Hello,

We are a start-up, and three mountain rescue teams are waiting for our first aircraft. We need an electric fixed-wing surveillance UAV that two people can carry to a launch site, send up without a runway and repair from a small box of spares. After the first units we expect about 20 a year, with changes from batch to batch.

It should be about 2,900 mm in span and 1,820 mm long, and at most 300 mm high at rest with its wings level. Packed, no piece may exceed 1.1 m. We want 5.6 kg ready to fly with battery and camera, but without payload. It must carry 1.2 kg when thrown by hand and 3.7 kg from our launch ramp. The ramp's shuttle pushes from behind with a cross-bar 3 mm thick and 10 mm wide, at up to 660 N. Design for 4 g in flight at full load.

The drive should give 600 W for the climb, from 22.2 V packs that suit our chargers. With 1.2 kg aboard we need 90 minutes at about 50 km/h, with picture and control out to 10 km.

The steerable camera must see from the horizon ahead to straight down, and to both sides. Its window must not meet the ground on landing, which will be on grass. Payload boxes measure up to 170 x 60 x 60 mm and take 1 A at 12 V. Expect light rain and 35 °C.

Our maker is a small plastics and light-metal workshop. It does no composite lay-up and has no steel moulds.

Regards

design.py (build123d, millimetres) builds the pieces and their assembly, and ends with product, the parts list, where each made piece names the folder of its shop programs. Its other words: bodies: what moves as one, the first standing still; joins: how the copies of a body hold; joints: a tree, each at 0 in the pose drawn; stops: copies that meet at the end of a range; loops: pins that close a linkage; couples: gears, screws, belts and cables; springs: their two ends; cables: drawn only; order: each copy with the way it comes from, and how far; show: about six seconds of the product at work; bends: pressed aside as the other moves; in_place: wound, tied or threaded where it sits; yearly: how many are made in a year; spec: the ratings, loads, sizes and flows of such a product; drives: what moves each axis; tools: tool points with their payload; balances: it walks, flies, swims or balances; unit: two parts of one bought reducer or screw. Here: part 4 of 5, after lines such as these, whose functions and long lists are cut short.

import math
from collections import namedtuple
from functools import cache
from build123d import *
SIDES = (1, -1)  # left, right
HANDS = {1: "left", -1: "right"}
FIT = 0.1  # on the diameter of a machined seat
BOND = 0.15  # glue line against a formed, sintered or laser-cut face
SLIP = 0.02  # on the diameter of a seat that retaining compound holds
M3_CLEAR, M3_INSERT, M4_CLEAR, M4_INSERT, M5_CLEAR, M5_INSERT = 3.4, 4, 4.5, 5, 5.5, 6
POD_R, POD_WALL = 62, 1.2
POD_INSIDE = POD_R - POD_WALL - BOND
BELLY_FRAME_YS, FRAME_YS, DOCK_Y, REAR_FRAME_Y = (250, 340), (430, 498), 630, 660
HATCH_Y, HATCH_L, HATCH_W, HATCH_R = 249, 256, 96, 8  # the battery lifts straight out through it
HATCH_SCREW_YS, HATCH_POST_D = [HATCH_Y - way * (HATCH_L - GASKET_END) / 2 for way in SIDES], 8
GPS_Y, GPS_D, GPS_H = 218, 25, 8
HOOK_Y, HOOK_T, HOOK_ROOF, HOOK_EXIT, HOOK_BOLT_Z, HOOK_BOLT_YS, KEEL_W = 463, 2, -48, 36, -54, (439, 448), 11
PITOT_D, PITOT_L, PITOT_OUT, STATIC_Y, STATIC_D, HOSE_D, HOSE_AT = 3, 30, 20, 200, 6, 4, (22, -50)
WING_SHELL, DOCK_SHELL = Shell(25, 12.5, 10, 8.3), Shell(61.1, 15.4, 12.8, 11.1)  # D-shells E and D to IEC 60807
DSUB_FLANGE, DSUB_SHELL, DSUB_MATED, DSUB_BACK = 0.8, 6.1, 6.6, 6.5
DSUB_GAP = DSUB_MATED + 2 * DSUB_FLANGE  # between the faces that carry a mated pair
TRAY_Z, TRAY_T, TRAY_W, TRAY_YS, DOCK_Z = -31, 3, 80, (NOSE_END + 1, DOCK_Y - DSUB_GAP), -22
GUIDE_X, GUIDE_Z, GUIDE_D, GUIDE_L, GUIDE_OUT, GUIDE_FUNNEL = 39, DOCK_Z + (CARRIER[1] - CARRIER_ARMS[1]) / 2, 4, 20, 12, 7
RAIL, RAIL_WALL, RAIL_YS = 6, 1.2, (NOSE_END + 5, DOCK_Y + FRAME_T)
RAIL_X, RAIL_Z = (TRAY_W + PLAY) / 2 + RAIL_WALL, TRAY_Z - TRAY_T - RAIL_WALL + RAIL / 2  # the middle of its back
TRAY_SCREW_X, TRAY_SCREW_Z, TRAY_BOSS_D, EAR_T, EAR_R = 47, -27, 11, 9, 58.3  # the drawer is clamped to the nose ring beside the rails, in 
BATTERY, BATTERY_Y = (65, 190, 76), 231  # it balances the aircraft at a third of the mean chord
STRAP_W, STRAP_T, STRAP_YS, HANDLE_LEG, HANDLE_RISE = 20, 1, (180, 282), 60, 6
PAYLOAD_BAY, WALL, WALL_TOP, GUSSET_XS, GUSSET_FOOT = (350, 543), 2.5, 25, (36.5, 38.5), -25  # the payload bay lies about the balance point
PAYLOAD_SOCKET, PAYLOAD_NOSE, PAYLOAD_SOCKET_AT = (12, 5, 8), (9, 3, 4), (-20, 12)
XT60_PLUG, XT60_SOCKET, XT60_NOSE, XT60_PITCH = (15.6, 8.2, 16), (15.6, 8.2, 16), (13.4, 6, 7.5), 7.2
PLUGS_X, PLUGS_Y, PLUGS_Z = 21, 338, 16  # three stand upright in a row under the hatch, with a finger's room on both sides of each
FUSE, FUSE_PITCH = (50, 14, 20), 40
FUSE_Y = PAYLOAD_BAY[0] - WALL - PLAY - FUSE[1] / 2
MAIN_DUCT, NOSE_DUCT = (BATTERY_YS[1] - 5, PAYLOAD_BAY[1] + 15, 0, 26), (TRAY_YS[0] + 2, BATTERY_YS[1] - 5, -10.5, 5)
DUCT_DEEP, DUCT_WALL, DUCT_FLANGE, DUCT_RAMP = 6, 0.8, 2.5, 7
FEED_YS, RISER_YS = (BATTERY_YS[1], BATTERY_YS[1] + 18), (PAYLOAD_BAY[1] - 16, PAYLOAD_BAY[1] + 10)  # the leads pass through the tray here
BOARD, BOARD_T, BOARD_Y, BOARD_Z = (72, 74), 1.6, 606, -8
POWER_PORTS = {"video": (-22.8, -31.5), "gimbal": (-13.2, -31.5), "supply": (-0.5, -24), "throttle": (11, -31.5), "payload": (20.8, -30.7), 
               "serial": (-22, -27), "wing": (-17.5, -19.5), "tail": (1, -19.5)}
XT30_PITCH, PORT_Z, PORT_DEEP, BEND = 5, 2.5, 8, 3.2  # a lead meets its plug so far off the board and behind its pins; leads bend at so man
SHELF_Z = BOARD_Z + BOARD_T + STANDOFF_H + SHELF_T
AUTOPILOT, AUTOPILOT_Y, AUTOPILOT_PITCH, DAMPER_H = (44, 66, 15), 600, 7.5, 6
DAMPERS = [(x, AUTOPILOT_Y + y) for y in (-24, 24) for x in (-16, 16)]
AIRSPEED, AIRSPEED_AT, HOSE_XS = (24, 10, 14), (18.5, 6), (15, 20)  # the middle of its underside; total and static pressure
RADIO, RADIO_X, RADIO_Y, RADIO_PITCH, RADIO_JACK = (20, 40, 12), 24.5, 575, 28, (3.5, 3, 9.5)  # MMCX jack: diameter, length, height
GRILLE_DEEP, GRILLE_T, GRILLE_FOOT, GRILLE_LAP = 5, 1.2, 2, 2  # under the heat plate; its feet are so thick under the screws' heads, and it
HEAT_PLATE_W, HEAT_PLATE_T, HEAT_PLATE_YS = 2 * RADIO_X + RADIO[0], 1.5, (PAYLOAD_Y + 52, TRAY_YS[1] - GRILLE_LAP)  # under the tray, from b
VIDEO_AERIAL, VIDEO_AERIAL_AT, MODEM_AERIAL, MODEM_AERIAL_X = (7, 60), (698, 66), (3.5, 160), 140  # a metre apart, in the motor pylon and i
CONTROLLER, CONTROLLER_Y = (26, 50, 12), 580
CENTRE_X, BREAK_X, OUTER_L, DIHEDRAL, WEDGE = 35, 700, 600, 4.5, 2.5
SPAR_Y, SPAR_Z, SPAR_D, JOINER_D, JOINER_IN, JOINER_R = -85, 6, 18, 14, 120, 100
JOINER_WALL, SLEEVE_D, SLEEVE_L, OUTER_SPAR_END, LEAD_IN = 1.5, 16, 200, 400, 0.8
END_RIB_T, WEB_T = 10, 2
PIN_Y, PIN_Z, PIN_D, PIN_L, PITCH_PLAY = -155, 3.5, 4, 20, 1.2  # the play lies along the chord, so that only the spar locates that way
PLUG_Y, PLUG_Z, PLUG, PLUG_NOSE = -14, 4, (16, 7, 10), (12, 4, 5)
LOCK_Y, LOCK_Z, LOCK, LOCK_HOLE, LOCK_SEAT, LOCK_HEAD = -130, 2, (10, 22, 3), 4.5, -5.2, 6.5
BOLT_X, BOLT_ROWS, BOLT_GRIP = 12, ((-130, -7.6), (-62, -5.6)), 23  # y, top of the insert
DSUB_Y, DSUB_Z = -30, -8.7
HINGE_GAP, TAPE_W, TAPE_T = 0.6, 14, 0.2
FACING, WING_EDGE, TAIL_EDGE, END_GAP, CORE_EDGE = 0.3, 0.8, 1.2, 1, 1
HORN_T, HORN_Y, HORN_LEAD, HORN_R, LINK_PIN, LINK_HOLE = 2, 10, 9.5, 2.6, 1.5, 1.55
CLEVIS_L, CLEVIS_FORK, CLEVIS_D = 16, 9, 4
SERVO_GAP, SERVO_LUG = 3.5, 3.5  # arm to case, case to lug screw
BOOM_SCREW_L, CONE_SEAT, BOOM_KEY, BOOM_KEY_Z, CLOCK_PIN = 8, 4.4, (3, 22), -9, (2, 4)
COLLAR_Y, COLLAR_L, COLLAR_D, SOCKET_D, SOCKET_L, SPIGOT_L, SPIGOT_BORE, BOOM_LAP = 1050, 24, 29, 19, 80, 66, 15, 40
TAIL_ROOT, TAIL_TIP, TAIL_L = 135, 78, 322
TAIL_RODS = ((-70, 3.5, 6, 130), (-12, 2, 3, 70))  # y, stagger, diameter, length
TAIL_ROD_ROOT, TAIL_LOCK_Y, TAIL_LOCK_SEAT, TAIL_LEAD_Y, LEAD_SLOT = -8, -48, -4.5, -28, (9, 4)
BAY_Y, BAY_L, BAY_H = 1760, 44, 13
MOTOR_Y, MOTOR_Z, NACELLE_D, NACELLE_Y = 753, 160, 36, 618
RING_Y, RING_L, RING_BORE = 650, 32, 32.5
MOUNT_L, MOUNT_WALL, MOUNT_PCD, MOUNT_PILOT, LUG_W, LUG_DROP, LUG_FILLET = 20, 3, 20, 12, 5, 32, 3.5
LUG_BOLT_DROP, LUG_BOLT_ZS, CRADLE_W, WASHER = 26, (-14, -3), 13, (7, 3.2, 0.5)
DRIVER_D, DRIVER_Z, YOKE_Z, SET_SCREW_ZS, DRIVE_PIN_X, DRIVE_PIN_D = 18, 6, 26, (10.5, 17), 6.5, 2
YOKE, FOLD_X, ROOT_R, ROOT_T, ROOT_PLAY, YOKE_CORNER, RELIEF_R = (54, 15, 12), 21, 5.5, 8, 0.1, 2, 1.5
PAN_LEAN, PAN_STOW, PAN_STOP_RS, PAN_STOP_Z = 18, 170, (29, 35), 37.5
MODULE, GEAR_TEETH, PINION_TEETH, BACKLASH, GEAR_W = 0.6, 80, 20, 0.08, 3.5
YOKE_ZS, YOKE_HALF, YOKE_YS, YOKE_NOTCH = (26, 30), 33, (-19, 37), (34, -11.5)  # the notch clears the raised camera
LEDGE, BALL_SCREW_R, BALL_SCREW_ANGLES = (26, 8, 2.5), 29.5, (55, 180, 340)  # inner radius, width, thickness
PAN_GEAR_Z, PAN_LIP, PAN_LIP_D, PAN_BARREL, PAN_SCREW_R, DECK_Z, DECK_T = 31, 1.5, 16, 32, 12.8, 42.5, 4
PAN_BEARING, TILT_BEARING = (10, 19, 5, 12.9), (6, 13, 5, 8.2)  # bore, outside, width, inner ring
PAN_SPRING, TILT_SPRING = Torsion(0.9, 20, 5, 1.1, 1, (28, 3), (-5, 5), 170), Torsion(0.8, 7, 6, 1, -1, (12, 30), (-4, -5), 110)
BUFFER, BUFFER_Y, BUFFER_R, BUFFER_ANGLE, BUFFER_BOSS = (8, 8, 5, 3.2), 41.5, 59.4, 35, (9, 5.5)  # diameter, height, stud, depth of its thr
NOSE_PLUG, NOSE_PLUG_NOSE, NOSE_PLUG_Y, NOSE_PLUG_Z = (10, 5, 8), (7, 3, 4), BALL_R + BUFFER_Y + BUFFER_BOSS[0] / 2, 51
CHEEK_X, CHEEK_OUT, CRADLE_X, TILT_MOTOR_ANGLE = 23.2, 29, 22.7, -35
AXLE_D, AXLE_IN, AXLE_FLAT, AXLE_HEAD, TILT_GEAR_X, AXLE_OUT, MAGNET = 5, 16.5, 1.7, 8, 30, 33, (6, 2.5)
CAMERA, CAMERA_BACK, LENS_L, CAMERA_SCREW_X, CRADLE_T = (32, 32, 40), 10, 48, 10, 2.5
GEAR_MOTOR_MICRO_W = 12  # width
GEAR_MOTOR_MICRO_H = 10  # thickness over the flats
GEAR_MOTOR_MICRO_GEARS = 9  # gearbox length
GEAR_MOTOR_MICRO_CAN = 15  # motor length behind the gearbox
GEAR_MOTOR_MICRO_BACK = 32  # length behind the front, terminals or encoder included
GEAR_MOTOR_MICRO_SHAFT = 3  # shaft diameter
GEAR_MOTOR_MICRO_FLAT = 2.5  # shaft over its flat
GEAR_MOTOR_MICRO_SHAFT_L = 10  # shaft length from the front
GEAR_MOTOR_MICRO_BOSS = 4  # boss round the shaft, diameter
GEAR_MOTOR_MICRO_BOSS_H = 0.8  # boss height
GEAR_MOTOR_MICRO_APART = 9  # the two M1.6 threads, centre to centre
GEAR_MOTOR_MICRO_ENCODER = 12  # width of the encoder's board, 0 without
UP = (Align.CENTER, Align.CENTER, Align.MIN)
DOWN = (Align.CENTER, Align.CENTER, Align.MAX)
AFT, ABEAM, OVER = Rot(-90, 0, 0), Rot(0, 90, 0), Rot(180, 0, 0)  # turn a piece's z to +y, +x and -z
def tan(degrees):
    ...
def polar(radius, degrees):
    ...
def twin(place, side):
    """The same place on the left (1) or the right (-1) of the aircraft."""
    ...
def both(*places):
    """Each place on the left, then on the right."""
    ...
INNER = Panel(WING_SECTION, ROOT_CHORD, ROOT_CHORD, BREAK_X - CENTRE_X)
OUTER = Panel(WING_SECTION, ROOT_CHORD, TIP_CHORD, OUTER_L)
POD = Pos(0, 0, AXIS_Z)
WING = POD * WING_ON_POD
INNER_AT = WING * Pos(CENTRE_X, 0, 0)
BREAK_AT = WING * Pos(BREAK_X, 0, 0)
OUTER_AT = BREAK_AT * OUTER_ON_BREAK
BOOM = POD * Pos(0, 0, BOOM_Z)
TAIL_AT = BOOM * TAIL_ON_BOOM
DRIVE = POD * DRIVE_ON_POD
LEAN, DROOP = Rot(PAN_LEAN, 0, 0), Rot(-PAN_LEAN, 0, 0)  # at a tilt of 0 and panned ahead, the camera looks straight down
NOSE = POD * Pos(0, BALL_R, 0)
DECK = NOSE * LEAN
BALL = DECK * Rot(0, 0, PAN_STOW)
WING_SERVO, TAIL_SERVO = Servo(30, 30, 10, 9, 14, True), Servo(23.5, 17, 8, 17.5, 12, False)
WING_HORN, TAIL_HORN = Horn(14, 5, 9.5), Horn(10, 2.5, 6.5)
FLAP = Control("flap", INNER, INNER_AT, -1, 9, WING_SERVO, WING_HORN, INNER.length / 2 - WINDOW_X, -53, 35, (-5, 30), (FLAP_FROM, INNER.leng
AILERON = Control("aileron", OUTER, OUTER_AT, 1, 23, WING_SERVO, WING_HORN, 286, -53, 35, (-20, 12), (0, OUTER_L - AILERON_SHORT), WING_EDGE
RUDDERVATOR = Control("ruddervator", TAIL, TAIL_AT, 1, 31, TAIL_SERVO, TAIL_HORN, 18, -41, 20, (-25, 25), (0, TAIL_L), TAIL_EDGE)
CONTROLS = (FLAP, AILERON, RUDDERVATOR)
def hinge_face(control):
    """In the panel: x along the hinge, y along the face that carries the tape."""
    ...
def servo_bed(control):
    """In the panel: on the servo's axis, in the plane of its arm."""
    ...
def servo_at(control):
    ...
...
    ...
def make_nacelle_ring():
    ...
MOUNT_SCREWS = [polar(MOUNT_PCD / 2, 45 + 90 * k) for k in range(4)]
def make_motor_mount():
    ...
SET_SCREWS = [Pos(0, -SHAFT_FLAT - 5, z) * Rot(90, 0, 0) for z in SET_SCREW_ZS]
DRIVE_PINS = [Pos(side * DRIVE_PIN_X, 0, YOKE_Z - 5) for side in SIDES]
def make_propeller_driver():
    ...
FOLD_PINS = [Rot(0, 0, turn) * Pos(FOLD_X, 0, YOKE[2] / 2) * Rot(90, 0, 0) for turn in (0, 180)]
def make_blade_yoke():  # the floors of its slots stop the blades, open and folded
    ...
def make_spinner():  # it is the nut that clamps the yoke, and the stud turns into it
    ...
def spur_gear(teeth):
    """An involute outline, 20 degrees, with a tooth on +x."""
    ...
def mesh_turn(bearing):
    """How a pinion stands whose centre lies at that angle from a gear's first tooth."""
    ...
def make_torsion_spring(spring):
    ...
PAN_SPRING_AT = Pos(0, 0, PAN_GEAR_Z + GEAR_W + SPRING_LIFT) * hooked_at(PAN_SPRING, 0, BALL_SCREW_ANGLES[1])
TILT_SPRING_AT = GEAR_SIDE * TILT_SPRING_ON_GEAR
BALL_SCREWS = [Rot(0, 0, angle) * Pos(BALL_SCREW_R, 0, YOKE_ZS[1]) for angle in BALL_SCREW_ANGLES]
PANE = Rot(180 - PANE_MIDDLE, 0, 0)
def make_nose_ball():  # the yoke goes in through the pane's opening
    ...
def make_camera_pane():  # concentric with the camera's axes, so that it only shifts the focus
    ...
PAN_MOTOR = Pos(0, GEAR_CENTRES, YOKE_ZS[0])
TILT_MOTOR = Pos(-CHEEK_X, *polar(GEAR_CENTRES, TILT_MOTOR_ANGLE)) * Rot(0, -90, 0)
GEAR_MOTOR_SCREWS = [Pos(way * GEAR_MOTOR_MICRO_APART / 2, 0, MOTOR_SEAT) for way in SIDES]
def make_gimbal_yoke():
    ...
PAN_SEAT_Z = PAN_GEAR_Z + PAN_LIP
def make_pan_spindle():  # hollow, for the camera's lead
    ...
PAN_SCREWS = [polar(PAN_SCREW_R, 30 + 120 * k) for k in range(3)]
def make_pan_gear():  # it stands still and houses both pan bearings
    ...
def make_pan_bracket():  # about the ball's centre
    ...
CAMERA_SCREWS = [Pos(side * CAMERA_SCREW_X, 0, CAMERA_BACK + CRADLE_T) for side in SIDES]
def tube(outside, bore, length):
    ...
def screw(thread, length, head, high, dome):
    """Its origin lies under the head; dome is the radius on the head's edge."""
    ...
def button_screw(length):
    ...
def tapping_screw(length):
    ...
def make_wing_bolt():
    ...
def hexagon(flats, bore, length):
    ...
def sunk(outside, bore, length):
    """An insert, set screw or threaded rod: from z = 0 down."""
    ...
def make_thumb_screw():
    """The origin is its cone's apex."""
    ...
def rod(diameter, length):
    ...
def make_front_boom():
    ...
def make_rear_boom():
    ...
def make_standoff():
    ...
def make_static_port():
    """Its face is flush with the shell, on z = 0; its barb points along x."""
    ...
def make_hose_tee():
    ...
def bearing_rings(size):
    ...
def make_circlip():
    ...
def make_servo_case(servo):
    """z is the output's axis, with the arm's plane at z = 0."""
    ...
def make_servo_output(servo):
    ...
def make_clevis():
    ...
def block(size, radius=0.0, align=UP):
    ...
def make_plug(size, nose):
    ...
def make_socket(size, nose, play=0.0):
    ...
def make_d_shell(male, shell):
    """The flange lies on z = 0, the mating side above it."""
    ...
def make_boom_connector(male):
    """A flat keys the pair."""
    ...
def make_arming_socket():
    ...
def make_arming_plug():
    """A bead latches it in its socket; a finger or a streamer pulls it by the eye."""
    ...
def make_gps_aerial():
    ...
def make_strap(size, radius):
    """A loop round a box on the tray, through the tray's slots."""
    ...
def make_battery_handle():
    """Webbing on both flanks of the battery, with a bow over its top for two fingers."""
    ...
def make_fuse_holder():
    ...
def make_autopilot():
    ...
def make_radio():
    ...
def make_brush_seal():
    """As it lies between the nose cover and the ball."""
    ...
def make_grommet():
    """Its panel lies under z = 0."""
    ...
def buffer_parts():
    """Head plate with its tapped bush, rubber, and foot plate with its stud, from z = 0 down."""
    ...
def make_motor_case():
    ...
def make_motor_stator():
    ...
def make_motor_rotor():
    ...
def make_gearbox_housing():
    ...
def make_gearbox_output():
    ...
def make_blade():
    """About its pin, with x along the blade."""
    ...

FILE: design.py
def make_gear_motor_micro_motor():
    end = -GEAR_MOTOR_MICRO_GEARS - GEAR_MOTOR_MICRO_CAN
    top = Align.CENTER, Align.CENTER, Align.MAX
    with BuildPart() as motor:
        Box(GEAR_MOTOR_MICRO_W, GEAR_MOTOR_MICRO_H, 1.5, align=top)  # front plate
        with Locations((0, 0, -GEAR_MOTOR_MICRO_GEARS + 1)):
            Box(GEAR_MOTOR_MICRO_W, GEAR_MOTOR_MICRO_H, 1, align=top)
        with Locations((GEAR_MOTOR_MICRO_W / 2 - 1.1, 1.1 - GEAR_MOTOR_MICRO_H / 2, -0.5), (1.1 - GEAR_MOTOR_MICRO_W / 2, GEAR_MOTOR_MICRO_H / 2 - 1.1, -0.5)):
            Cylinder(1, GEAR_MOTOR_MICRO_GEARS - 1, align=top)  # posts between the plates
        with Locations((-1.8, -1.8, 0.8 - GEAR_MOTOR_MICRO_GEARS)):
            Cylinder(2.9, 3.2, align=(Align.CENTER, Align.CENTER, Align.MIN))  # a middle gear
        Cylinder(GEAR_MOTOR_MICRO_BOSS / 2, GEAR_MOTOR_MICRO_BOSS_H, align=(Align.CENTER, Align.CENTER, Align.MIN))
        Cylinder(GEAR_MOTOR_MICRO_SHAFT / 2 + 0.03, 4, mode=Mode.SUBTRACT)
        with Locations((-GEAR_MOTOR_MICRO_APART / 2, 0, 0), (GEAR_MOTOR_MICRO_APART / 2, 0, 0)):
            Cylinder(0.8, 4, mode=Mode.SUBTRACT)
        with BuildSketch(Plane.XY.offset(-GEAR_MOTOR_MICRO_GEARS)):
            Circle(GEAR_MOTOR_MICRO_W / 2)
            Rectangle(GEAR_MOTOR_MICRO_W + 1, GEAR_MOTOR_MICRO_H, mode=Mode.INTERSECT)
        extrude(amount=-GEAR_MOTOR_MICRO_CAN)
        with Locations((0, 0, end)):
            Cylinder(2.5, 1, align=top)  # rear bearing
        with Locations((-4, 0, end), (4, 0, end)):
            Box(0.4, 1.8, 3, align=top)  # terminals
        if GEAR_MOTOR_MICRO_ENCODER:
            with Locations((0, 0, end - 2)):
                Box(GEAR_MOTOR_MICRO_ENCODER, GEAR_MOTOR_MICRO_H, 1, align=top)
                Cylinder(0.5, 4, align=top)
            with Locations((0, 0, -GEAR_MOTOR_MICRO_BACK)):
                Cylinder(3.8, 3, align=(Align.CENTER, Align.CENTER, Align.MIN))  # magnet on the motor's rear shaft
    return motor.part


def make_gear_motor_micro_shaft():
    with BuildPart() as shaft:
        with Locations((0, 0, -4.5)):
            Cylinder(GEAR_MOTOR_MICRO_SHAFT / 2, GEAR_MOTOR_MICRO_SHAFT_L + 4.5, align=(Align.CENTER, Align.CENTER, Align.MIN))
        with Locations((0, GEAR_MOTOR_MICRO_FLAT - GEAR_MOTOR_MICRO_SHAFT / 2, GEAR_MOTOR_MICRO_BOSS_H + 0.2)):
            Box(GEAR_MOTOR_MICRO_SHAFT, GEAR_MOTOR_MICRO_SHAFT, GEAR_MOTOR_MICRO_SHAFT_L, align=(Align.CENTER, Align.MIN, Align.MIN), mode=Mode.SUBTRACT)
        with BuildSketch(Plane.XY.offset(-4.5)):
            Circle(3.3)
            with PolarLocations(3.5, 22):
                Rectangle(0.9, 0.5)  # teeth of the last gear
        extrude(amount=2.8)
    return shaft.part


def make_pinion():
    with BuildPart() as pinion:
        with BuildSketch():
            add(spur_gear(PINION_TEETH))
            Circle((GEAR_MOTOR_MICRO_SHAFT + SLIP) / 2, mode=Mode.SUBTRACT)
            with Locations((0, GEAR_MOTOR_MICRO_FLAT - GEAR_MOTOR_MICRO_SHAFT / 2)):
                Rectangle(GEAR_MOTOR_MICRO_SHAFT, 1, align=(Align.CENTER, Align.MIN))
        extrude(amount=GEAR_W)
    return pinion.part


def make_camera():
    with BuildPart() as camera:
        with Locations((0, 0, CAMERA_BACK)):
            Box(*CAMERA, align=DOWN)
        chamfer(camera.edges().filter_by(Axis.Z), 2)
        Cylinder(13, LENS_L, align=DOWN)
        with Locations((0, 0, -LENS_L)):
            Cone(11.5, 8, 2, align=UP, mode=Mode.SUBTRACT)  # lens hood
        with Locations(*CAMERA_SCREWS):
            Hole(1, CRADLE_T + 5)
    return camera.part


# ---------------------------------------------------------------- places of the copies

def spanwise(place, x, y=0.0, z=0.0):
    """Left and right, with z pointing outboard."""
    return both(place * Pos(x, y, z) * ABEAM)


def hinge(control):
    return control.place * hinge_face(control)


def tape_middle(control):
    return hinge(control) * Pos(sum(control.span) / 2, HINGE_GAP / 2, control.face * TAPE_T / 2)


def make_hinge_tape(control):
    return block((control.span[1] - control.span[0] - 2 * END_GAP, TAPE_W, TAPE_T), align=Align.CENTER)


def rod_top(control):
    arm, horn = link_ends(control)
    return arm * Pos(0, 0, ((horn.position - arm.position).length + control.rod) / 2)


def each(controls, places):
    """Control by control, the left one's places and then the right one's."""
    return [twin(place, side) for control in controls for side in SIDES for place in places(control)]


WING_CONTROLS = (FLAP, AILERON)
INNER_SKINS = [place * Pos(-INNER.length / 2, 0, 0) for place in both(INNER_AT * Pos(INNER.length / 2, 0, 0))]
OUTBOARD = Rot(0, 0, -90)  # turns a piece's y to +x
OUTER_SPAR_X = JOINER_IN + 5
PANEL_JOINTS = (INNER_AT, BREAK_AT)
PANEL_PLUGS = both(*[joint * Pos(0, PLUG_Y, PLUG_Z) * Rot(0, -90, 0) for joint in PANEL_JOINTS])
WING_LOCKS = both(*[INNER_AT * Pos(x, LOCK_Y, LOCK_Z) * Rot(0, 0, 90 * way) for x, way in zip(END_RIB_XS, SIDES)])
TAIL_LOCKS = both(TAIL_AT * TAIL_LOCK)
WING_PLUG = WING * DSUB * Pos(0, 0, DSUB_GAP) * Rot(0, 180, 0)
CLEVISES = each(CONTROLS, link_ends)
JOINT = BOOM * Pos(0, JOINT_Y, 0) * AFT
YOKE_AT = DRIVE * Pos(0, 0, YOKE_Z)
FOLDS = [YOKE_AT * pin for pin in FOLD_PINS]
NOSE_SEATS = [POD * place for place in NOSE_SCREWS]
GEAR_MOTORS = [BALL * PAN_MOTOR, BALL * TILT_MOTOR]
MOTOR_SHAFTS = [GEAR_MOTORS[0] * Rot(0, 0, mesh_turn(90 + PAN_STOW) - PAN_STOW), GEAR_MOTORS[1] * Rot(0, 0, mesh_turn(90 - TILT_MOTOR_ANGLE))]
PAN_BEARINGS = [DECK * Pos(0, 0, PAN_SEAT_Z + k * PAN_BEARING[2]) for k in range(2)]
TILT_BEARINGS = [BALL * place for place in spanwise(Pos(), CHEEK_OUT - TILT_BEARING[2])]
ON_TRAY, UNDER_TRAY = POD * Pos(0, 0, TRAY_Z), POD * Pos(0, 0, TRAY_Z - TRAY_T)
UNDER_PLATE = UNDER_TRAY * Pos(0, 0, -HEAT_PLATE_T)
RAILS = both(POD * Pos(RAIL_X, RAIL_YS[0], RAIL_Z) * AFT * Rot(0, 0, 90))
AIRSPEED_Y = PAYLOAD_BAY[1] + WALL + BOND + AIRSPEED[1] / 2
TEE = Pos(HOSE_AT[0], BELLY_FRAME_YS[0] - 6, HOSE_AT[1]) * AFT * Rot(0, 0, -25)  # its stem is glued in the frame, its arms lie along the belly
NOSE_JOINT = POD * Pos(0, NOSE_PLUG_Y, NOSE_PLUG_Z) * AFT * OVER * Rot(0, 0, 90)
CAMERA_AT = BALL * DROOP


# ---------------------------------------------------------------- the product's lists

def made(material, finish, *names, **more):
    return {name: {"folder": name.lower().replace(" ", "_"), "material": material, "finish": finish, **more} for name in names}


def bought(what, *names, **more):
    return {name: {"bought": what, **more} for name in names}


def pair(*names):
    return [f"{hand.capitalize()} {name}" for name in names for hand in HANDS.values()]


def copies(piece, count):
    return [f"{piece}-{n + 1}" for n in range(count)]


def joined(how, first, *others):
    return [[first, other, how] for other in others]


def tapped(d, pitch, depth, places):
    return [{"male": False, "d": d, "pitch": pitch, "from": tuple(place.position), "to": tuple((place * Pos(0, 0, -depth)).position)} for place in places]


def way(place, direction=(0, 0, 1)):
    return (place * Pos(direction)).position - place.position


def put(names, direction, travel):
    return {"put": [names] if isinstance(names, str) else names, "from": tuple(direction), "travel": travel}


def drive_in(piece, places, travel, first=1):
    """Each screw, pin or insert along its own axis."""
    return [put(f"{piece}-{n}", way(place), travel) for n, place in enumerate(places, first)]


def group(name, first, *steps):
    return {"group": name, "steps": [{"put": [first] if isinstance(first, str) else first}, *steps]}


def pivot(name, on, moves, place, axis=(0, 0, 1), **more):
    return {"name": name, "type": "hinge", "on": on, "moves": moves, "at": tuple(place.position), "axis": tuple(way(place, axis)), **more}


def cable(d, finish, *stretches):
    """Stretches are (body, place, corners); the cable runs straight from corner to corner, and rounds each."""
    corners = [(body, (place * Pos(point)).position) for body, place, points in stretches for point in points]
    legs = [b - a for (_, a), (_, b) in zip(corners, corners[1:])]
    turns = [a.get_angle(b) for a, b in zip(legs, legs[1:])]
    reaches = [0, *[BEND * d * tan(turn / 2) for turn in turns], 0]
    room = [min(1, 0.99 * leg.length / (a + b + 1e-9)) for leg, a, b in zip(legs, reaches, reaches[1:])]
    through = [(*corners[0], legs[0].normalized())]
    for k, turn in enumerate(turns):
        (body, at), ahead, radius, steps = corners[k + 1], legs[k].normalized(), BEND * d * min(room[k:k + 2]), math.ceil(turn / 30) if turn > 2 else 0
        inward = ahead.cross(legs[k + 1]).cross(ahead).normalized() if steps else Vector()
        for cos, sin in (polar(1, turn * n / max(steps, 1)) for n in range(steps + 1)):
            through.append((body, at + (ahead * (sin - tan(turn / 2)) + inward * (1 - cos)) * radius, ahead * cos + inward * sin))
    through.append((*corners[-1], legs[-1].normalized()))
    return {"d": d, "finish": finish, "through": [[body, tuple(at), tuple(along)] for body, at, along in through]}


def cores(d, finishes, step, *stretches):
    """A flat lead: each core lies one step beside the last."""
    shifts = [Pos(Vector(step) * d * (k - (len(finishes) - 1) / 2)) for k in range(len(finishes))]
    return [cable(d, finish, *[(body, place * shift, points) for body, place, points in stretches]) for finish, shift in zip(finishes, shifts)]


def in_pod(d, finish, *points):
    return cable(d, finish, ("airframe", POD, points))


def port(name, beside=0.0):
    """Where a lead leaves its plug at the power board's front edge."""
    return POWER_PORTS[name][0] + beside, BOARD_Y - BOARD[1] / 2, BOARD_Z + BOARD_T + PORT_Z


def under_port(name):
    """The same under the board, where the plugs face aft."""
    return POWER_PORTS[name][0], BOARD_Y + POWER_PORTS[name][1] + PORT_DEEP, BOARD_Z - PORT_Z


def over_port(name, z):
    """The first two corners of a lead that rises from an upright plug on the board."""
    return [(POWER_PORTS[name][0], BOARD_Y + POWER_PORTS[name][1], height) for height in (BOARD_Z + BOARD_T, z)]


def ahead_of(point, run):
    """The last two corners of a lead that runs aft into that point."""
    return [(point[0], point[1] - run, point[2]), point]


def lane(name, start):
    """In the duct under the tray, from y = start to the slot where the leads come up."""
    return [(LANES[name], y, LANE_Z) for y in (start, RISER_YS[0] + 4)]


def fed(name):
    """Down between the battery's rear stops and along the duct."""
    return [(LANES[name], FEED_YS[0] + 3, TRAY_Z + 14), *lane(name, FEED_YS[0] + 3)]


def round_belly(y0, y1, *angles):
    """Along the shell, under the rails; the angles count from the left flank."""
    return [(x, y0 + (y1 - y0) * k / (len(angles) - 1), -z) for k, (x, z) in enumerate(polar(POD_INSIDE - 2.3, angle) for angle in angles)]


def on_side(side, place, *points):
    return "airframe", twin(place, side), [(side * x, y, z) for x, y, z in points]


class Linkage:
    """One control surface with its hinge tape, horn, push rod and servo."""

    def __init__(self, control, side):
        self.control, self.side, self.name = control, side, f"{HANDS[side]} {control.name}"
        n, k = 1 + (side < 0), 2 * CONTROLS.index(control) + 1 + (side < 0)
        title, wing = control.name.capitalize(), control in WING_CONTROLS
        kind, m, own = "Wing" if wing else "Tail", k if wing else n, self.name.capitalize()
        self.case, self.output, self.horn, self.rod = (f"{kind} {part}-{m}" for part in ("servo case", "servo output", "horn", "push rod"))
        self.clevises, self.pins, self.nuts, self.cover_screws, self.lug_screws = (copies(part, 2 * k)[-2:] for part in ("Clevis", "Clevis pin", "Push rod nut", "Cover screw", "Servo screw"))
        self.tape, self.cover, self.frame = f"{title} tape-{n}", f"{own} servo cover-1", f"{own} servo frame-1"
        self.slab = [f"{own} core-1", f"{title} upper facing-{n}", f"{title} lower facing-{n}"] if wing else [f"{own}-1"]
        self.taped = self.slab[-1 if control.face < 0 else 1] if wing else self.slab[0]
        self.axis, self.bed = twin(tape_middle(control), side), twin(control.place * servo_bed(control), side)
        self.ends = [twin(end, side) for end in link_ends(control)]

    def bodies(self):
        return {self.name: [*self.slab, self.horn], f"{self.name} arm": [self.output], f"{self.name} rod": [self.rod, *self.nuts, *self.clevises, *self.pins]}

    def joins(self):
        facings = joined("glue", self.slab[2], self.slab[1], self.horn) if self.control in WING_CONTROLS else []
        pins = [[pin, clevis, "press"] for pin, clevis in zip(self.pins, self.clevises)]  # as sold, the pin is riveted in one cheek and the other springs over it
        return [*joined("glue", self.slab[0], *self.slab[1:], self.horn), *facings, [self.tape, self.taped, "glue"], *pins]

    def joints(self):
        down = (-1, 0, 0)
        return [pivot(self.name, "airframe", self.name, self.axis, down, range=self.control.travel, flexes=self.tape),
                pivot(f"{self.name} arm", "airframe", f"{self.name} arm", self.bed, down),
                pivot(f"{self.name} rod", f"{self.name} arm", f"{self.name} rod", self.ends[0], down)]

    def loop(self):
        return {"between": [f"{self.name} rod", self.name], "at": tuple(self.ends[1].position), "axis": tuple(way(self.ends[1], (1, 0, 0)))}

    def drive(self):
        rated, peak, speed = SERVO_RATINGS[self.control.servo]
        ratio = abs((self.axis.inverse() * self.ends[1]).position.Z) / self.control.servo.arm
        return {"joint": self.name, "by": [self.case, self.output], "rated": round(rated * ratio, 2), "peak": round(peak * ratio, 2), "speed": round(speed / ratio, -1)}

    def steps(self):
        below, face = way(self.bed, (0, 0, -1)), way(self.axis, (0, 0, self.control.face))
        facings = [put(name, way(self.axis, (0, 0, side)), 20) for name, side in zip(self.slab[1:], SIDES)]
        horn = twin(hinge(self.control) * horn_seat(self.control), self.side)
        return [put([self.case, self.output], below, 30), *([put(self.lug_screws, below, 20)] if self.control.servo.lugs else []),
                *([] if self.control.servo.lugs else [put(self.cover, below, 25), put(self.cover_screws, below, 12)]),
                group(self.name, self.slab[0], *facings, put(self.horn, way(horn, (0, 0, -1)), 20)), put(f"@{self.name}", way(self.axis, (0, 1, 0)), 30), put(self.tape, face, 10),
                group(f"{self.name} rod", self.rod, *[put(name, way(end, (0, 0, -1)), 12) for name, end in zip(self.nuts + self.clevises, 2 * self.ends)]),
                put(f"@{self.name} rod", below, 20), put(self.pins, way(self.bed, (-self.side, 0, 0)), 6),
                *([put(self.cover, below, 25), put(self.cover_screws, below, 12)] if self.control.servo.lugs else [])]


SERVO_RATINGS = {WING_SERVO: (0.5, 0.75, 400), TAIL_SERVO: (0.3, 0.5, 400)}  # N m rated and stalled, degrees a second
LINKAGES = {(control, side): Linkage(control, side) for control in CONTROLS for side in SIDES}


def wing_half(side):
    """The joins and the order of one inner and one outer panel."""
    n, hand, flap, aileron = 1 + (side < 0), HANDS[side].capitalize(), LINKAGES[FLAP, side], LINKAGES[AILERON, side]
    inner, outer = twin(INNER_AT, side), twin(OUTER_AT, side)
    up, out, lifted, swept = way(inner), way(inner, (side, 0, 0)), way(outer), way(outer, (side, 0, 0))
    lower, upper, spar, web, core = (f"Inner {part}-{n}" for part in ("lower skin", "upper skin", "spar", "web", "core"))
    root, end = f"End rib-{n}", f"End rib-{n + 2}"
    far_lower, far_upper, far_root, tip, far_core = (f"{hand} {part}-1" for part in ("outer lower skin", "outer upper skin", "root rib", "wing tip", "outer core"))
    sleeve, far_spar, far_web, joiner = f"Spar sleeve-{n}", f"Outer spar-{n}", f"Outer web-{n}", f"Dihedral joiner-{n}"
    joins = [*joined("glue", lower, upper, root, end, web, core, flap.frame, flap.tape), *joined("glue", upper, root, end, web, core, flap.frame), *joined("glue", spar, root, end, core),
             [root, f"Panel plug-{n}", "glue"], [end, f"Panel socket-{n + 2}", "glue"], *joined("glue", "Wing centre-1", *[f"Panel {part}-{n}" for part in ("pin", "socket", "lock")]),
             *joined("glue", far_lower, far_upper, far_root, tip, far_web, far_core, aileron.frame), *joined("glue", far_upper, far_root, tip, far_web, far_core, aileron.frame, aileron.tape),
             *joined("glue", sleeve, far_root, far_core, far_spar, joiner), [far_spar, far_core, "glue"],
             *joined("glue", far_root, *[f"Panel {part}-{n + 2}" for part in ("pin", "plug", "lock")])]
    steps = [group(f"{HANDS[side]} inner spar", spar, put(root, -out, 20), put(end, out, 20)),
             group(f"{HANDS[side]} inner panel", lower, put(f"@{HANDS[side]} inner spar", up, 40), put(core, way(inner * core_bed(INNER)), 40), put(web, up, 30), put(flap.frame, up, 30),
                   put(upper, up, 40), put(f"Panel plug-{n}", -out, 20), put(f"Panel socket-{n + 2}", out, 20), *flap.steps()),
             put(f"@{HANDS[side]} inner panel", out, JOINER_IN + 10), put(f"Wing lock screw-{n}", -up, 15),
             group(f"{HANDS[side]} outer spar", sleeve, put(far_root, -swept, 20), put(far_spar, swept, 90)),
             group(f"{HANDS[side]} outer panel", far_lower, put(f"@{HANDS[side]} outer spar", lifted, 40), put(far_core, way(twin(OUTER_AT * core_bed(OUTER), side)), 40),
                   put(far_web, lifted, 30), put(aileron.frame, lifted, 30), put(tip, lifted, 30), put(far_upper, lifted, 40),
                   put(joiner, -swept, JOINER_IN + 10), put([f"Panel {part}-{n + 2}" for part in ("pin", "plug", "lock")], -out, 25), *aileron.steps()),
             put(f"@{HANDS[side]} outer panel", out, JOINER_IN + 10), put(f"Wing lock screw-{n + 2}", -up, 15)]
    return joins, steps


def tail_half(side):
    n, panel, linkage, place = 1 + (side < 0), f"{HANDS[side].capitalize()} tail panel-1", LINKAGES[RUDDERVATOR, side], twin(TAIL_AT, side)
    fittings, out = [f"Tail main rod-{n}", f"Tail rear rod-{n}", f"Panel lock-{n + 4}"], way(place, (side, 0, 0))
    aerials = ["Modem aerial-1"] * (side > 0)
    joins = [*joined("glue", "Tail block-1", *fittings), *joined("glue", panel, linkage.case, linkage.tape, *aerials)]  # the servo is bedded in silicone, and can be prised out
    return joins, [put(fittings, out, 40), group(f"{HANDS[side]} tail panel", panel, *[put(aerial, -out, TAIL_L) for aerial in aerials], *linkage.steps()),
                   put(f"@{HANDS[side]} tail panel", out, 115), put(f"Tail lock screw-{n}", -way(place), 12)]


def servo_leads(side):
    """From the wing plug and the tail socket to the three servos of one side. In the wing they lie between the core and the rear web."""
    def into(control):
        x, y, z = servo_bed(control).position + Vector(SERVO_GAP + control.servo.tall - 4, control.servo.length - control.servo.front, 0)
        return [(x, PLUG_Y - 2, z), (x, y, z)]

    return [cable(2.5, LEAD, on_side(side, WING, (4.5, DSUB_Y + 6, DSUB_Z + DSUB_GAP + DSUB_BACK), (9, DSUB_Y + 10, 8.5), (18, PLUG_Y, PLUG_Z + 0.5), (CENTRE_X - PLUG[2], PLUG_Y, PLUG_Z))),
            *cores(1, THREE_CORES, ABOVE, on_side(side, INNER_AT, (PLUG[2], PLUG_Y - 2, PLUG_Z), *into(FLAP))),
            *cores(1, THREE_CORES, ABOVE, on_side(side, INNER_AT, *[(x, PLUG_Y + 2, PLUG_Z) for x in (PLUG[2], INNER.length / 2, INNER.length - PLUG[2])])),
            *cores(1, THREE_CORES, ABOVE, on_side(side, BREAK_AT, (PLUG[2], PLUG_Y - 2, PLUG_Z), (PLUG[2] + 15, PLUG_Y - 2, PLUG_Z + 1)), on_side(side, OUTER_AT, *into(AILERON))),
            *cores(0.8, THREE_CORES, ABOVE, on_side(side, TAIL_AT, (34, -35, -1), (34, TAIL_LEAD_Y - 2, -1), (20, TAIL_LEAD_Y, 0), (-9, TAIL_LEAD_Y, 0)),
                   on_side(side, BOOM, (1.5, 1671, 5), (3, 1676, -3), (4, 1686, -6), (4, 1720, -5), (4, BAY_Y - 7, -3.5)))]


PAINT, NYLON, ALLOY, CARBON = "#c8ccc2 paint", "#e4e2da plastic", "aluminium 6061-T6", {"material": "carbon fibre", "finish": "#26282b plastic"}
LEAD, RED, BLACK = "#d8762a rubber", "red rubber", "black rubber"
TWO_CORES, THREE_CORES, PHASES = (RED, BLACK), (LEAD, RED, BLACK), ((-1, RED), (0, BLACK), (1, "yellow rubber"))
POLES, PLUG_TOP, SOCKET_FOOT, FUSE_TOP = [PLUGS_Y + way * XT60_PITCH / 2 for way in SIDES], PLUGS_Z + XT60_PLUG[2], PLUGS_Z - XT60_SOCKET[2], TRAY_Z + FUSE[2]
LANES = {"gimbal": NOSE_DUCT[2], "motor minus": -6.6, "avionics minus": -2.6, "avionics plus": 1, "GPS": 4.4, "motor plus": 8.3}
LANE_Z, COAX_X, COAX_Z = TRAY_Z - TRAY_T - DUCT_DEEP + 2.2, RADIO_X, TRAY_Z + RADIO_JACK[2]
CONTROLLER_AHEAD, CONTROLLER_TOP, AUTOPILOT_Z = CONTROLLER_Y - CONTROLLER[1] / 2, TRAY_Z + CONTROLLER[2], SHELF_Z + DAMPER_H + AUTOPILOT[2] / 2
AUTOPILOT_PORTS = {name: (AUTOPILOT_PITCH * k, AUTOPILOT_Y - AUTOPILOT[1] / 2 + 2, AUTOPILOT_Z) for k, name in enumerate(("serial", "board", "GPS", "airspeed", "modem"), -2)}
MOTOR = "brushless motor 22 V 600 W with planetary gearbox 4.4:1, plug-in leads"
MOTOR_PARTS = ["Motor case-1", "Motor stator-1", "Motor rotor-1", "Gearbox housing-1", "Gearbox output-1"]
GEAR_MOTOR = "micro metal gear motor N20, 6 V, 60 rpm, encoder"
BUFFER_PARTS = ("Buffer head", "Buffer rubber", "Buffer foot")
RUBBER_BUFFER = "silicone buffer mount 8 x 8 M3, 40 Shore A, stud 5 mm and tapped hole"
GEAR_STAGE = GEAR_TEETH / PINION_TEETH
ABOVE, BELOW, AHEAD, ASTERN, PORT, STARBOARD = (0, 0, 1), (0, 0, -1), (0, -1, 0), (0, 1, 0), (1, 0, 0), (-1, 0, 0)
SENSOR_SIDE, PAN_UP = way(BALL, (1, 0, 0)), way(BALL)
WING_HALVES, TAIL_HALVES = [wing_half(side) for side in SIDES], [tail_half(side) for side in SIDES]
FRAMES = ["Dock frame-1", *copies("Pod frame", 2)[::-1], *copies("Belly frame", 2)[::-1], "Nose ring-1"]  # as they are threaded on the rails
SKELETON = [*FRAMES, "Hatch frame-1", "Hook block-1", "Rear frame-1", "Stern post-1"]
FITTINGS = {"Battery stop-1": copies("Fitting insert", 2), "Bay bulkhead-1": copies("Fitting insert", 6)[2:], "Avionics rack-1": copies("Fitting insert", 10)[6:]}
RADIO_THREADS = tapped(3, 0.5, 6, [Pos(0, end * RADIO_PITCH / 2) * OVER for end in SIDES])
DOCK_AFT, SOCKET_AHEAD = DOCK_Y + DSUB_BACK, TRAY_YS[1] - DSUB_BACK  # where the leads leave the two D-shells


def flight_controls(flap=0, roll=0, pitch=0, yaw=0, reflex=0):
    return {"left flap": flap, "right flap": flap, "left aileron": (12 if roll > 0 else 20) * roll - reflex, "right aileron": (-20 if roll > 0 else -12) * roll - reflex,
            "left ruddervator": pitch + yaw, "right ruddervator": pitch - yaw}


if __name__ == "__main__":
    end_rib, panel_lock, clevis, insert, nut = make_end_rib(), make_panel_lock(), make_clevis(), sunk(M3_INSERT, 3, 4), hexagon(5.5, 3, 4)
    (pan_inner, pan_outer), (tilt_inner, tilt_outer) = bearing_rings(PAN_BEARING), bearing_rings(TILT_BEARING)
    buffer_head, buffer_rubber, buffer_foot = buffer_parts()
    assembly = Compound(children=[
        POD * make_pod_shell_left(),  # Left pod shell-1
        POD * make_pod_shell_right(),  # Right pod shell-1
        *[POD * Pos(0, y, 0) * make_pod_frame() for y in FRAME_YS],  # Pod frame
        *[POD * Pos(0, y, 0) * make_belly_frame() for y in BELLY_FRAME_YS],  # Belly frame
        *[place * make_rail() for place in RAILS],  # Rail
        POD * Pos(0, DOCK_Y, 0) * make_dock_frame(),  # Dock frame-1
        POD * make_dock_carrier(),  # Dock carrier-1
        POD * DOCK_PLUG * make_d_shell(True, DOCK_SHELL),  # Dock plug-1
        *[POD * place * Pos(0, 0, -GUIDE_OUT) * tube(GUIDE_D, 0, GUIDE_L) for place in GUIDES],  # Guide pin
        *[POD * place * make_dock_spring() for place in DOCK_SPRINGS],  # Dock spring
        POD * Pos(0, REAR_FRAME_Y, 0) * make_rear_frame(),  # Rear frame-1
        POD * make_stern_post(),  # Stern post-1
        POD * make_nose_ring(),  # Nose ring-1
        POD * make_nose_cover(),  # Nose cover-1
        *[seat * Pos(0, 0, NOSE_PAD) * insert for seat in NOSE_SEATS],  # Nose insert
        *[seat * Pos(0, 0, POD_R) * button_screw(6) for seat in NOSE_SEATS],  # Nose screw
        POD * Pos(0, HATCH_Y, 0) * make_hatch_frame(),  # Hatch frame-1
        POD * Pos(0, HATCH_Y, 0) * make_hatch_gasket(),  # Hatch gasket-1
        POD * Pos(0, HATCH_Y, 0) * make_hatch(),  # Hatch-1
        *[POD * Pos(0, HATCH_Y, 0) * post * insert for post in HATCH_POSTS],  # Hatch insert
        *[POD * Pos(0, y, POD_R) * button_screw(6) for y in HATCH_SCREW_YS],  # Hatch screw
        POD * Pos(0, GPS_Y, POD_R + 0.5) * make_gps_aerial(),  # GPS receiver-1
        POD * ARMING_ON_POD * make_arming_socket(),  # Arming socket-1
        POD * ARMING_ON_POD * make_arming_plug(),  # Arming plug-1
        POD * make_skid(),  # Skid-1
        POD * make_hook_block(),  # Hook block-1
        POD * make_launch_hook(),  # Launch hook-1
        *[POD * Pos(KEEL_W / 2, y, HOOK_BOLT_Z) * ABEAM * button_screw(16) for y in HOOK_BOLT_YS],  # Hook bolt
        *[POD * Pos(-KEEL_W / 2, y, HOOK_BOLT_Z) * ABEAM * OVER * nut for y in HOOK_BOLT_YS],  # Hook nut
        POD * make_wing_pylon(),  # Wing pylon-1
        POD * make_motor_pylon(),  # Motor pylon-1
        POD * PITOT * make_pitot_tube(),  # Pitot tube-1
        POD * VIDEO_AERIAL_ON_POD * rod(*VIDEO_AERIAL),  # Video aerial-1
        *[POD * place * make_static_port() for place in STATIC_PORTS],  # Static port
        *[POD * place * make_air_outlet() for place in OUTLETS],  # Air outlet
        POD * TEE * make_hose_tee(),  # Hose tee-1

        ON_TRAY * make_tray(),  # Tray-1
        UNDER_TRAY * make_duct(MAIN_DUCT),  # Main duct-1
        UNDER_TRAY * make_duct(NOSE_DUCT),  # Nose duct-1
        UNDER_TRAY * make_heat_plate(),  # Heat plate-1
        UNDER_TRAY * make_heat_grille(),  # Heat grille-1
        POD * make_battery_stop(),  # Battery stop-1
        POD * make_bay_bulkhead(),  # Bay bulkhead-1
        POD * make_avionics_rack(),  # Avionics rack-1
        *[ON_TRAY * Pos(x, y) * OVER * insert for x, y in FITTING_SCREWS],  # Fitting insert
        *[UNDER_TRAY * Pos(x, y) * OVER * button_screw(8) for x, y in STOP_SCREWS + BULKHEAD_SCREWS],  # Fitting screw
        *[UNDER_PLATE * Pos(x, y, -GRILLE_FOOT) * OVER * button_screw(10) for x, y in RACK_SCREWS],  # Rack screw
        *[POD * place * sunk(M4_INSERT, 4, 8) for place in TRAY_SCREWS],  # Tray insert
        *[POD * place * Pos(0, 0, EAR_T) * screw(4, 16, 7, 4, 0.3) for place in TRAY_SCREWS],  # Tray screw
        ON_TRAY * Pos(0, BATTERY_Y) * block(BATTERY, 5),  # Battery-1
        ON_TRAY * Pos(0, BATTERY_Y) * make_battery_handle(),  # Battery handle-1
        *[ON_TRAY * Pos(0, y) * make_strap(BATTERY, 5) for y in STRAP_YS],  # Battery strap
        POD * BATTERY_JOINT * make_plug(XT60_PLUG, XT60_NOSE),  # Battery plug-1
        POD * BATTERY_JOINT * make_socket(XT60_SOCKET, XT60_NOSE),  # Battery socket-1
        POD * LINK_JOINT * make_plug(XT60_PLUG, XT60_NOSE),  # Link plug-1
        POD * LINK_JOINT * make_socket(XT60_SOCKET, XT60_NOSE),  # Link socket-1
        POD * GPS_JOINT * make_plug(NOSE_PLUG, NOSE_PLUG_NOSE),  # GPS plug-1
        POD * GPS_JOINT * make_socket(NOSE_PLUG, NOSE_PLUG_NOSE),  # GPS socket-1

        POD * PAYLOAD_JOINT * make_socket(PAYLOAD_SOCKET, PAYLOAD_NOSE),  # Payload socket-1
        ON_TRAY * Pos(0, FUSE_Y) * make_fuse_holder(),  # Fuse-1
        *[UNDER_TRAY * Pos(x, y) * OVER * button_screw(8) for x, y in FUSE_SCREWS],  # Fuse holder screw
        POD * TRAY_SOCKET * make_d_shell(False, DOCK_SHELL),  # Tray socket-1
        *[POD * flange * place * Pos(0, 0, DSUB_FLANGE) * tapping_screw(6.5) for flange in (TRAY_SOCKET, DOCK_PLUG) for place in DOCK_SCREWS],  # Socket screw
        ON_TRAY * Pos(0, CONTROLLER_Y) * block(CONTROLLER, 2),  # Speed controller-1
        ON_TRAY * Pos(0, CONTROLLER_Y) * make_strap(CONTROLLER, 2),  # Controller strap-1
        *[POD * Pos(x, y, BOARD_Z) * insert for x, y in POSTS],  # Board insert
        POD * Pos(0, BOARD_Y, BOARD_Z) * make_power_board(),  # Power board-1
        *[POD * Pos(x, y, BOARD_Z + BOARD_T) * make_standoff() for x, y in POSTS],  # Standoff
        POD * Pos(0, BOARD_Y, SHELF_Z) * make_shelf(),  # Shelf-1
        *[POD * Pos(x, y, SHELF_Z) * button_screw(8) for x, y in POSTS],  # Shelf screw
        *[POD * Pos(x, y, SHELF_Z) * tube(10, 0, DAMPER_H) for x, y in DAMPERS],  # Damper
        POD * Pos(0, AUTOPILOT_Y, SHELF_Z + DAMPER_H) * make_autopilot(),  # Autopilot-1
        POD * Pos(AIRSPEED_AT[0], AIRSPEED_Y, AIRSPEED_AT[1]) * block(AIRSPEED, 1),  # Airspeed sensor-1
        ON_TRAY * Pos(RADIO_X, RADIO_Y) * make_radio(),  # Modem-1
        UNDER_TRAY * Pos(-RADIO_X, RADIO_Y) * make_radio(),  # Video transmitter-1
        *[UNDER_PLATE * Pos(x, y) * OVER * button_screw(8) for x, y in MODEM_SCREWS],  # Radio screw
        *[UNDER_PLATE * Pos(x, y) * OVER * button_screw(6) for x, y in TRANSMITTER_SCREWS],  # Transmitter screw

        WING * make_wing_centre(),  # Wing centre-1
        *[WING * bolt * sunk(M5_INSERT, 5, 8) for bolt in WING_BOLTS],  # Wing insert
        *[WING * bolt * Pos(0, 0, BOLT_GRIP) * make_wing_bolt() for bolt in WING_BOLTS],  # Wing bolt
        WING * DSUB * make_d_shell(False, WING_SHELL),  # Saddle socket-1
        WING_PLUG * make_d_shell(True, WING_SHELL),  # Wing plug-1
        *[flange * screw_at * Pos(0, 0, DSUB_FLANGE) * tapping_screw(6.5) for flange in (WING * DSUB, WING_PLUG) for screw_at in DSUB_SCREWS],  # Connector screw
        WING * Pos(-CENTRE_X - JOINER_IN, SPAR_Y, SPAR_Z) * ABEAM * rod(JOINER_D, 2 * (CENTRE_X + JOINER_IN)),  # Wing joiner-1
        *[place * make_inner_upper_skin() for place in INNER_SKINS],  # Inner upper skin
        *[place * make_inner_lower_skin() for place in INNER_SKINS],  # Inner lower skin
        *[place * tube(SPAR_D, JOINER_D + FIT, INNER.length) for place in spanwise(INNER_AT, 0, SPAR_Y, SPAR_Z)],  # Inner spar
        *[place * core_bed(INNER) * make_inner_core() for place in INNER_SKINS],  # Inner core
        *[place * end_rib for place in both(*[INNER_AT * Pos(x, 0, 0) for x in END_RIB_XS])],  # End rib
        *[place * make_rear_web(INNER) for place in both(INNER_AT * Pos(0, -WEB_T / 2, 0) * OUTBOARD)],  # Inner web
        twin(OUTER_AT, 1) * make_outer_upper_skin(1),  # Left outer upper skin-1
        twin(OUTER_AT, -1) * make_outer_upper_skin(-1),  # Right outer upper skin-1
        twin(OUTER_AT, 1) * make_outer_lower_skin(1),  # Left outer lower skin-1
        twin(OUTER_AT, -1) * make_outer_lower_skin(-1),  # Right outer lower skin-1
        twin(OUTER_AT, 1) * make_outer_root_rib(1),  # Left root rib-1
        twin(OUTER_AT, -1) * make_outer_root_rib(-1),  # Right root rib-1
        twin(OUTER_AT * core_bed(OUTER), 1) * make_outer_core(1),  # Left outer core-1
        twin(OUTER_AT * core_bed(OUTER), -1) * make_outer_core(-1),  # Right outer core-1
        *[place * make_rear_web(OUTER) for place in both(OUTER_AT * Pos(0, -WEB_T / 2, 0) * OUTBOARD)],  # Outer web
        *[place * tube(SLEEVE_D, JOINER_D + FIT, SLEEVE_L) for place in spanwise(OUTER_AT, 0, SPAR_Y, SPAR_Z)],  # Spar sleeve
        *[place * tube(JOINER_D, JOINER_D - 2, OUTER_SPAR_END - OUTER_SPAR_X) for place in spanwise(OUTER_AT, OUTER_SPAR_X, SPAR_Y, SPAR_Z)],  # Outer spar
        *[place * make_dihedral_joiner() for place in both(BREAK_AT * Pos(0, SPAR_Y, SPAR_Z) * OUTBOARD)],  # Dihedral joiner
        twin(OUTER_AT * Pos(OUTER_L, 0, 0), 1) * make_wing_tip(1),  # Left wing tip-1
        twin(OUTER_AT * Pos(OUTER_L, 0, 0), -1) * make_wing_tip(-1),  # Right wing tip-1
        *[place * tube(PIN_D, 0, PIN_L) for joint in PANEL_JOINTS for place in spanwise(joint, -PIN_L / 2, PIN_Y, PIN_Z)],  # Panel pin
        *[place * make_plug(PLUG, PLUG_NOSE) for place in PANEL_PLUGS],  # Panel plug
        *[place * make_socket(PLUG, PLUG_NOSE, FIT) for place in PANEL_PLUGS],  # Panel socket
        *[place * panel_lock for place in WING_LOCKS + TAIL_LOCKS],  # Panel lock
        *[place * Pos(0, 0, LOCK_SEAT - LOCK_Z) * OVER * button_screw(10) for place in WING_LOCKS],  # Wing lock screw

        twin(hinge(FLAP), 1) * make_core(FLAP, 1),  # Left flap core-1
        twin(hinge(FLAP), -1) * make_core(FLAP, -1),  # Right flap core-1
        *[place * make_facing(FLAP, 1) for place in both(hinge(FLAP) * facing_place(FLAP, 1))],  # Flap upper facing
        *[place * make_facing(FLAP, -1) for place in both(hinge(FLAP) * facing_place(FLAP, -1))],  # Flap lower facing
        twin(hinge(AILERON), 1) * make_core(AILERON, 1),  # Left aileron core-1
        twin(hinge(AILERON), -1) * make_core(AILERON, -1),  # Right aileron core-1
        *[place * make_facing(AILERON, 1) for place in both(hinge(AILERON) * facing_place(AILERON, 1))],  # Aileron upper facing
        *[place * make_facing(AILERON, -1) for place in both(hinge(AILERON) * facing_place(AILERON, -1))],  # Aileron lower facing
        twin(hinge(RUDDERVATOR), 1) * make_ruddervator(1),  # Left ruddervator-1
        twin(hinge(RUDDERVATOR), -1) * make_ruddervator(-1),  # Right ruddervator-1
        *[place * make_hinge_tape(FLAP) for place in both(tape_middle(FLAP))],  # Flap tape
        *[place * make_hinge_tape(AILERON) for place in both(tape_middle(AILERON))],  # Aileron tape
        *[place * make_hinge_tape(RUDDERVATOR) for place in both(tape_middle(RUDDERVATOR))],  # Ruddervator tape
        *[place * make_horn(WING_HORN) for place in each(WING_CONTROLS, lambda control: [hinge(control) * horn_seat(control)])],  # Wing horn
        *[place * make_horn(TAIL_HORN) for place in both(hinge(RUDDERVATOR) * horn_seat(RUDDERVATOR))],  # Tail horn
        *[place * make_servo_case(WING_SERVO) for place in both(*map(servo_at, WING_CONTROLS))],  # Wing servo case
        *[place * make_servo_output(WING_SERVO) for place in each(WING_CONTROLS, lambda control: [servo_at(control) * OUTBOARD])],  # Wing servo output
        *[place * make_servo_case(TAIL_SERVO) for place in both(servo_at(RUDDERVATOR))],  # Tail servo case
        *[place * make_servo_output(TAIL_SERVO) for place in both(servo_at(RUDDERVATOR) * OUTBOARD)],  # Tail servo output
        *[place * tapping_screw(6.5) for place in each(WING_CONTROLS, lambda control: [control.place * servo_bed(control) * seat for seat in lug_seats(WING_SERVO)])],  # Servo screw
        *[place * clevis for place in CLEVISES],  # Clevis
        *[place * ABEAM * Pos(0, 0, -CLEVIS_D / 2) * tube(LINK_PIN, 0, CLEVIS_D) for place in CLEVISES],  # Clevis pin
        *[place * sunk(2, 0, FLAP.rod) for place in both(*map(rod_top, WING_CONTROLS))],  # Wing push rod
        *[place * sunk(2, 0, RUDDERVATOR.rod) for place in both(rod_top(RUDDERVATOR))],  # Tail push rod
        *[place * Pos(0, 0, CLEVIS_L) * hexagon(4, 2, 1.6) for place in CLEVISES],  # Push rod nut
        twin(INNER_AT, 1) * make_servo_frame(FLAP, 1),  # Left flap servo frame-1
        twin(INNER_AT, -1) * make_servo_frame(FLAP, -1),  # Right flap servo frame-1
        twin(OUTER_AT, 1) * make_servo_frame(AILERON, 1),  # Left aileron servo frame-1
        twin(OUTER_AT, -1) * make_servo_frame(AILERON, -1),  # Right aileron servo frame-1
        twin(INNER_AT, 1) * make_servo_cover(FLAP, 1),  # Left flap servo cover-1
        twin(INNER_AT, -1) * make_servo_cover(FLAP, -1),  # Right flap servo cover-1
        twin(OUTER_AT, 1) * make_servo_cover(AILERON, 1),  # Left aileron servo cover-1
        twin(OUTER_AT, -1) * make_servo_cover(AILERON, -1),  # Right aileron servo cover-1
        twin(TAIL_AT, 1) * make_tail_servo_cover(1),  # Left ruddervator servo cover-1
        twin(TAIL_AT, -1) * make_tail_servo_cover(-1),  # Right ruddervator servo cover-1
        *[place * tapping_screw(6.5) for place in each(CONTROLS, lambda control: [control.place * seat for seat in cover_seats(control)])],  # Cover screw

        JOINT * make_front_boom(),  # Front boom-1
        JOINT * make_rear_boom(),  # Rear boom-1
        JOINT * make_boom_socket(),  # Boom socket-1
        JOINT * make_boom_spigot(),  # Boom spigot-1
        JOINT * CONE_MOUTH * Pos(0, 0, -CONE_SEAT / 2) * make_thumb_screw(),  # Boom screw-1
        JOINT * BOOM_KEY_AT * tube(BOOM_KEY[0], 0, BOOM_KEY[1]),  # Boom key-1
        *[JOINT * place * OVER * tube(CLOCK_PIN[0], 0, CLOCK_PIN[1]) for place in CLOCK_PINS],  # Clock pin
        JOINT * Pos(0, 0, -SPIGOT_L) * make_boom_connector(False),  # Boom receptacle-1
        JOINT * Pos(0, 0, -SPIGOT_L) * make_boom_connector(True),  # Boom plug-1
        BOOM * make_tail_block(),  # Tail block-1
        BOOM * Pos(0, BAY_Y, -BAY_H / 2) * block((11, 14, 6)),  # Tail socket-1
        twin(TAIL_AT, 1) * make_tail_panel(1),  # Left tail panel-1
        twin(TAIL_AT, -1) * make_tail_panel(-1),  # Right tail panel-1
        TAIL_AT * MODEM_AERIAL_ON_TAIL * rod(*MODEM_AERIAL),  # Modem aerial-1
        *[twin(TAIL_AT * tail_rod_places(side)[0], side) * rod(*TAIL_RODS[0][2:]) for side in SIDES],  # Tail main rod
        *[twin(TAIL_AT * tail_rod_places(side)[1], side) * rod(*TAIL_RODS[1][2:]) for side in SIDES],  # Tail rear rod
        *[place * Pos(0, 0, TAIL_LOCK_SEAT) * OVER * button_screw(6) for place in TAIL_LOCKS],  # Tail lock screw

        POD * Pos(0, RING_Y, MOTOR_Z) * AFT * make_nacelle_ring(),  # Nacelle ring-1
        DRIVE * make_motor_mount(),  # Motor mount-1
        *[DRIVE * bolt * end * Pos(0, 0, CRADLE_W / 2) * tube(*WASHER) for end in (Pos(), OVER) for bolt in LUG_BOLTS],  # Mount washer
        *[DRIVE * bolt * Pos(0, 0, CRADLE_W / 2 + WASHER[2]) * button_screw(20) for bolt in LUG_BOLTS],  # Mount bolt
        *[DRIVE * bolt * OVER * Pos(0, 0, CRADLE_W / 2 + WASHER[2]) * nut for bolt in LUG_BOLTS],  # Mount nut
        DRIVE * make_motor_case(),  # Motor case-1
        DRIVE * make_motor_stator(),  # Motor stator-1
        DRIVE * make_motor_rotor(),  # Motor rotor-1
        DRIVE * make_gearbox_housing(),  # Gearbox housing-1
        DRIVE * make_gearbox_output(),  # Gearbox output-1
        *[DRIVE * Pos(x, y, MOUNT_WALL) * button_screw(8) for x, y in MOUNT_SCREWS],  # Gearbox screw
        DRIVE * make_propeller_driver(),  # Propeller driver-1
        *[DRIVE * place * sunk(4, 0, 5) for place in SET_SCREWS],  # Set screw
        *[DRIVE * place * tube(DRIVE_PIN_D, 0, 8) for place in DRIVE_PINS],  # Drive pin
        YOKE_AT * make_blade_yoke(),  # Blade yoke-1
        YOKE_AT * Pos(0, 0, YOKE[2]) * make_spinner(),  # Spinner-1
        *[fold * Rot(0, 0, 90) * make_blade() for fold in FOLDS],  # Blade
        *[fold * Pos(0, 0, YOKE[1] / 2) * button_screw(20) for fold in FOLDS],  # Blade bolt
        *[fold * Pos(0, 0, -YOKE[1] / 2) * OVER * nut for fold in FOLDS],  # Blade nut

        NOSE * make_pan_bracket(),  # Pan bracket-1
        NOSE * GROMMET_SEAT * make_grommet(),  # Bracket grommet-1
        *[NOSE * place * Pos(0, 0, -BUFFER[1]) * insert for place in BUFFERS],  # Bracket insert
        *[NOSE * place * buffer_head for place in BUFFERS],  # Buffer head
        *[NOSE * place * buffer_rubber for place in BUFFERS],  # Buffer rubber
        *[NOSE * place * buffer_foot for place in BUFFERS],  # Buffer foot
        *[NOSE * place * Pos(0, 0, BUFFER_GRIP) * button_screw(5) for place in BUFFERS],  # Bracket screw
        POD * make_brush_seal(),  # Ball seal-1
        NOSE_JOINT * make_socket(NOSE_PLUG, NOSE_PLUG_NOSE),  # Nose socket-1
        NOSE_JOINT * make_plug(NOSE_PLUG, NOSE_PLUG_NOSE),  # Nose plug-1
        DECK * make_pan_gear(),  # Pan gear-1
        *[DECK * Pos(x, y, DECK_Z + DECK_T) * screw(2.5, 10, 4.5, 2.5, 0.2) for x, y in PAN_SCREWS],  # Pan gear screw
        *[place * pan_outer for place in PAN_BEARINGS],  # Pan bearing outer ring
        *[place * pan_inner for place in PAN_BEARINGS],  # Pan bearing inner ring
        BALL * make_pan_spindle(),  # Pan spindle-1
        BALL * Pos(0, 0, DECK_Z) * make_circlip(),  # Circlip-1
        BALL * PAN_SPRING_AT * make_torsion_spring(PAN_SPRING),  # Pan spring-1
        BALL * TILT_SPRING_AT * make_torsion_spring(TILT_SPRING),  # Tilt spring-1
        BALL * make_gimbal_yoke(),  # Gimbal yoke-1
        BALL * make_nose_ball(),  # Nose ball-1
        BALL * PANE * make_camera_pane(),  # Camera pane-1
        *[BALL * place * Pos(0, 0, LEDGE[2]) * tapping_screw(6.5) for place in BALL_SCREWS],  # Ball screw
        *[place * make_gear_motor_micro_motor() for place in GEAR_MOTORS],  # Gear motor
        *[place * make_gear_motor_micro_shaft() for place in MOTOR_SHAFTS],  # Gear motor shaft
        *[place * seat * screw(1.6, 3, 3, 1.6, 0.15) for place in GEAR_MOTORS for seat in GEAR_MOTOR_SCREWS],  # Gear motor screw
        *[place * Pos(0, 0, z) * make_pinion() for place, z in zip(MOTOR_SHAFTS, (PAN_GEAR_Z - YOKE_ZS[0], TILT_GEAR_X - CHEEK_X))],  # Pinion
        *[place * tilt_outer for place in TILT_BEARINGS],  # Tilt bearing outer ring
        *[place * tilt_inner for place in TILT_BEARINGS],  # Tilt bearing inner ring
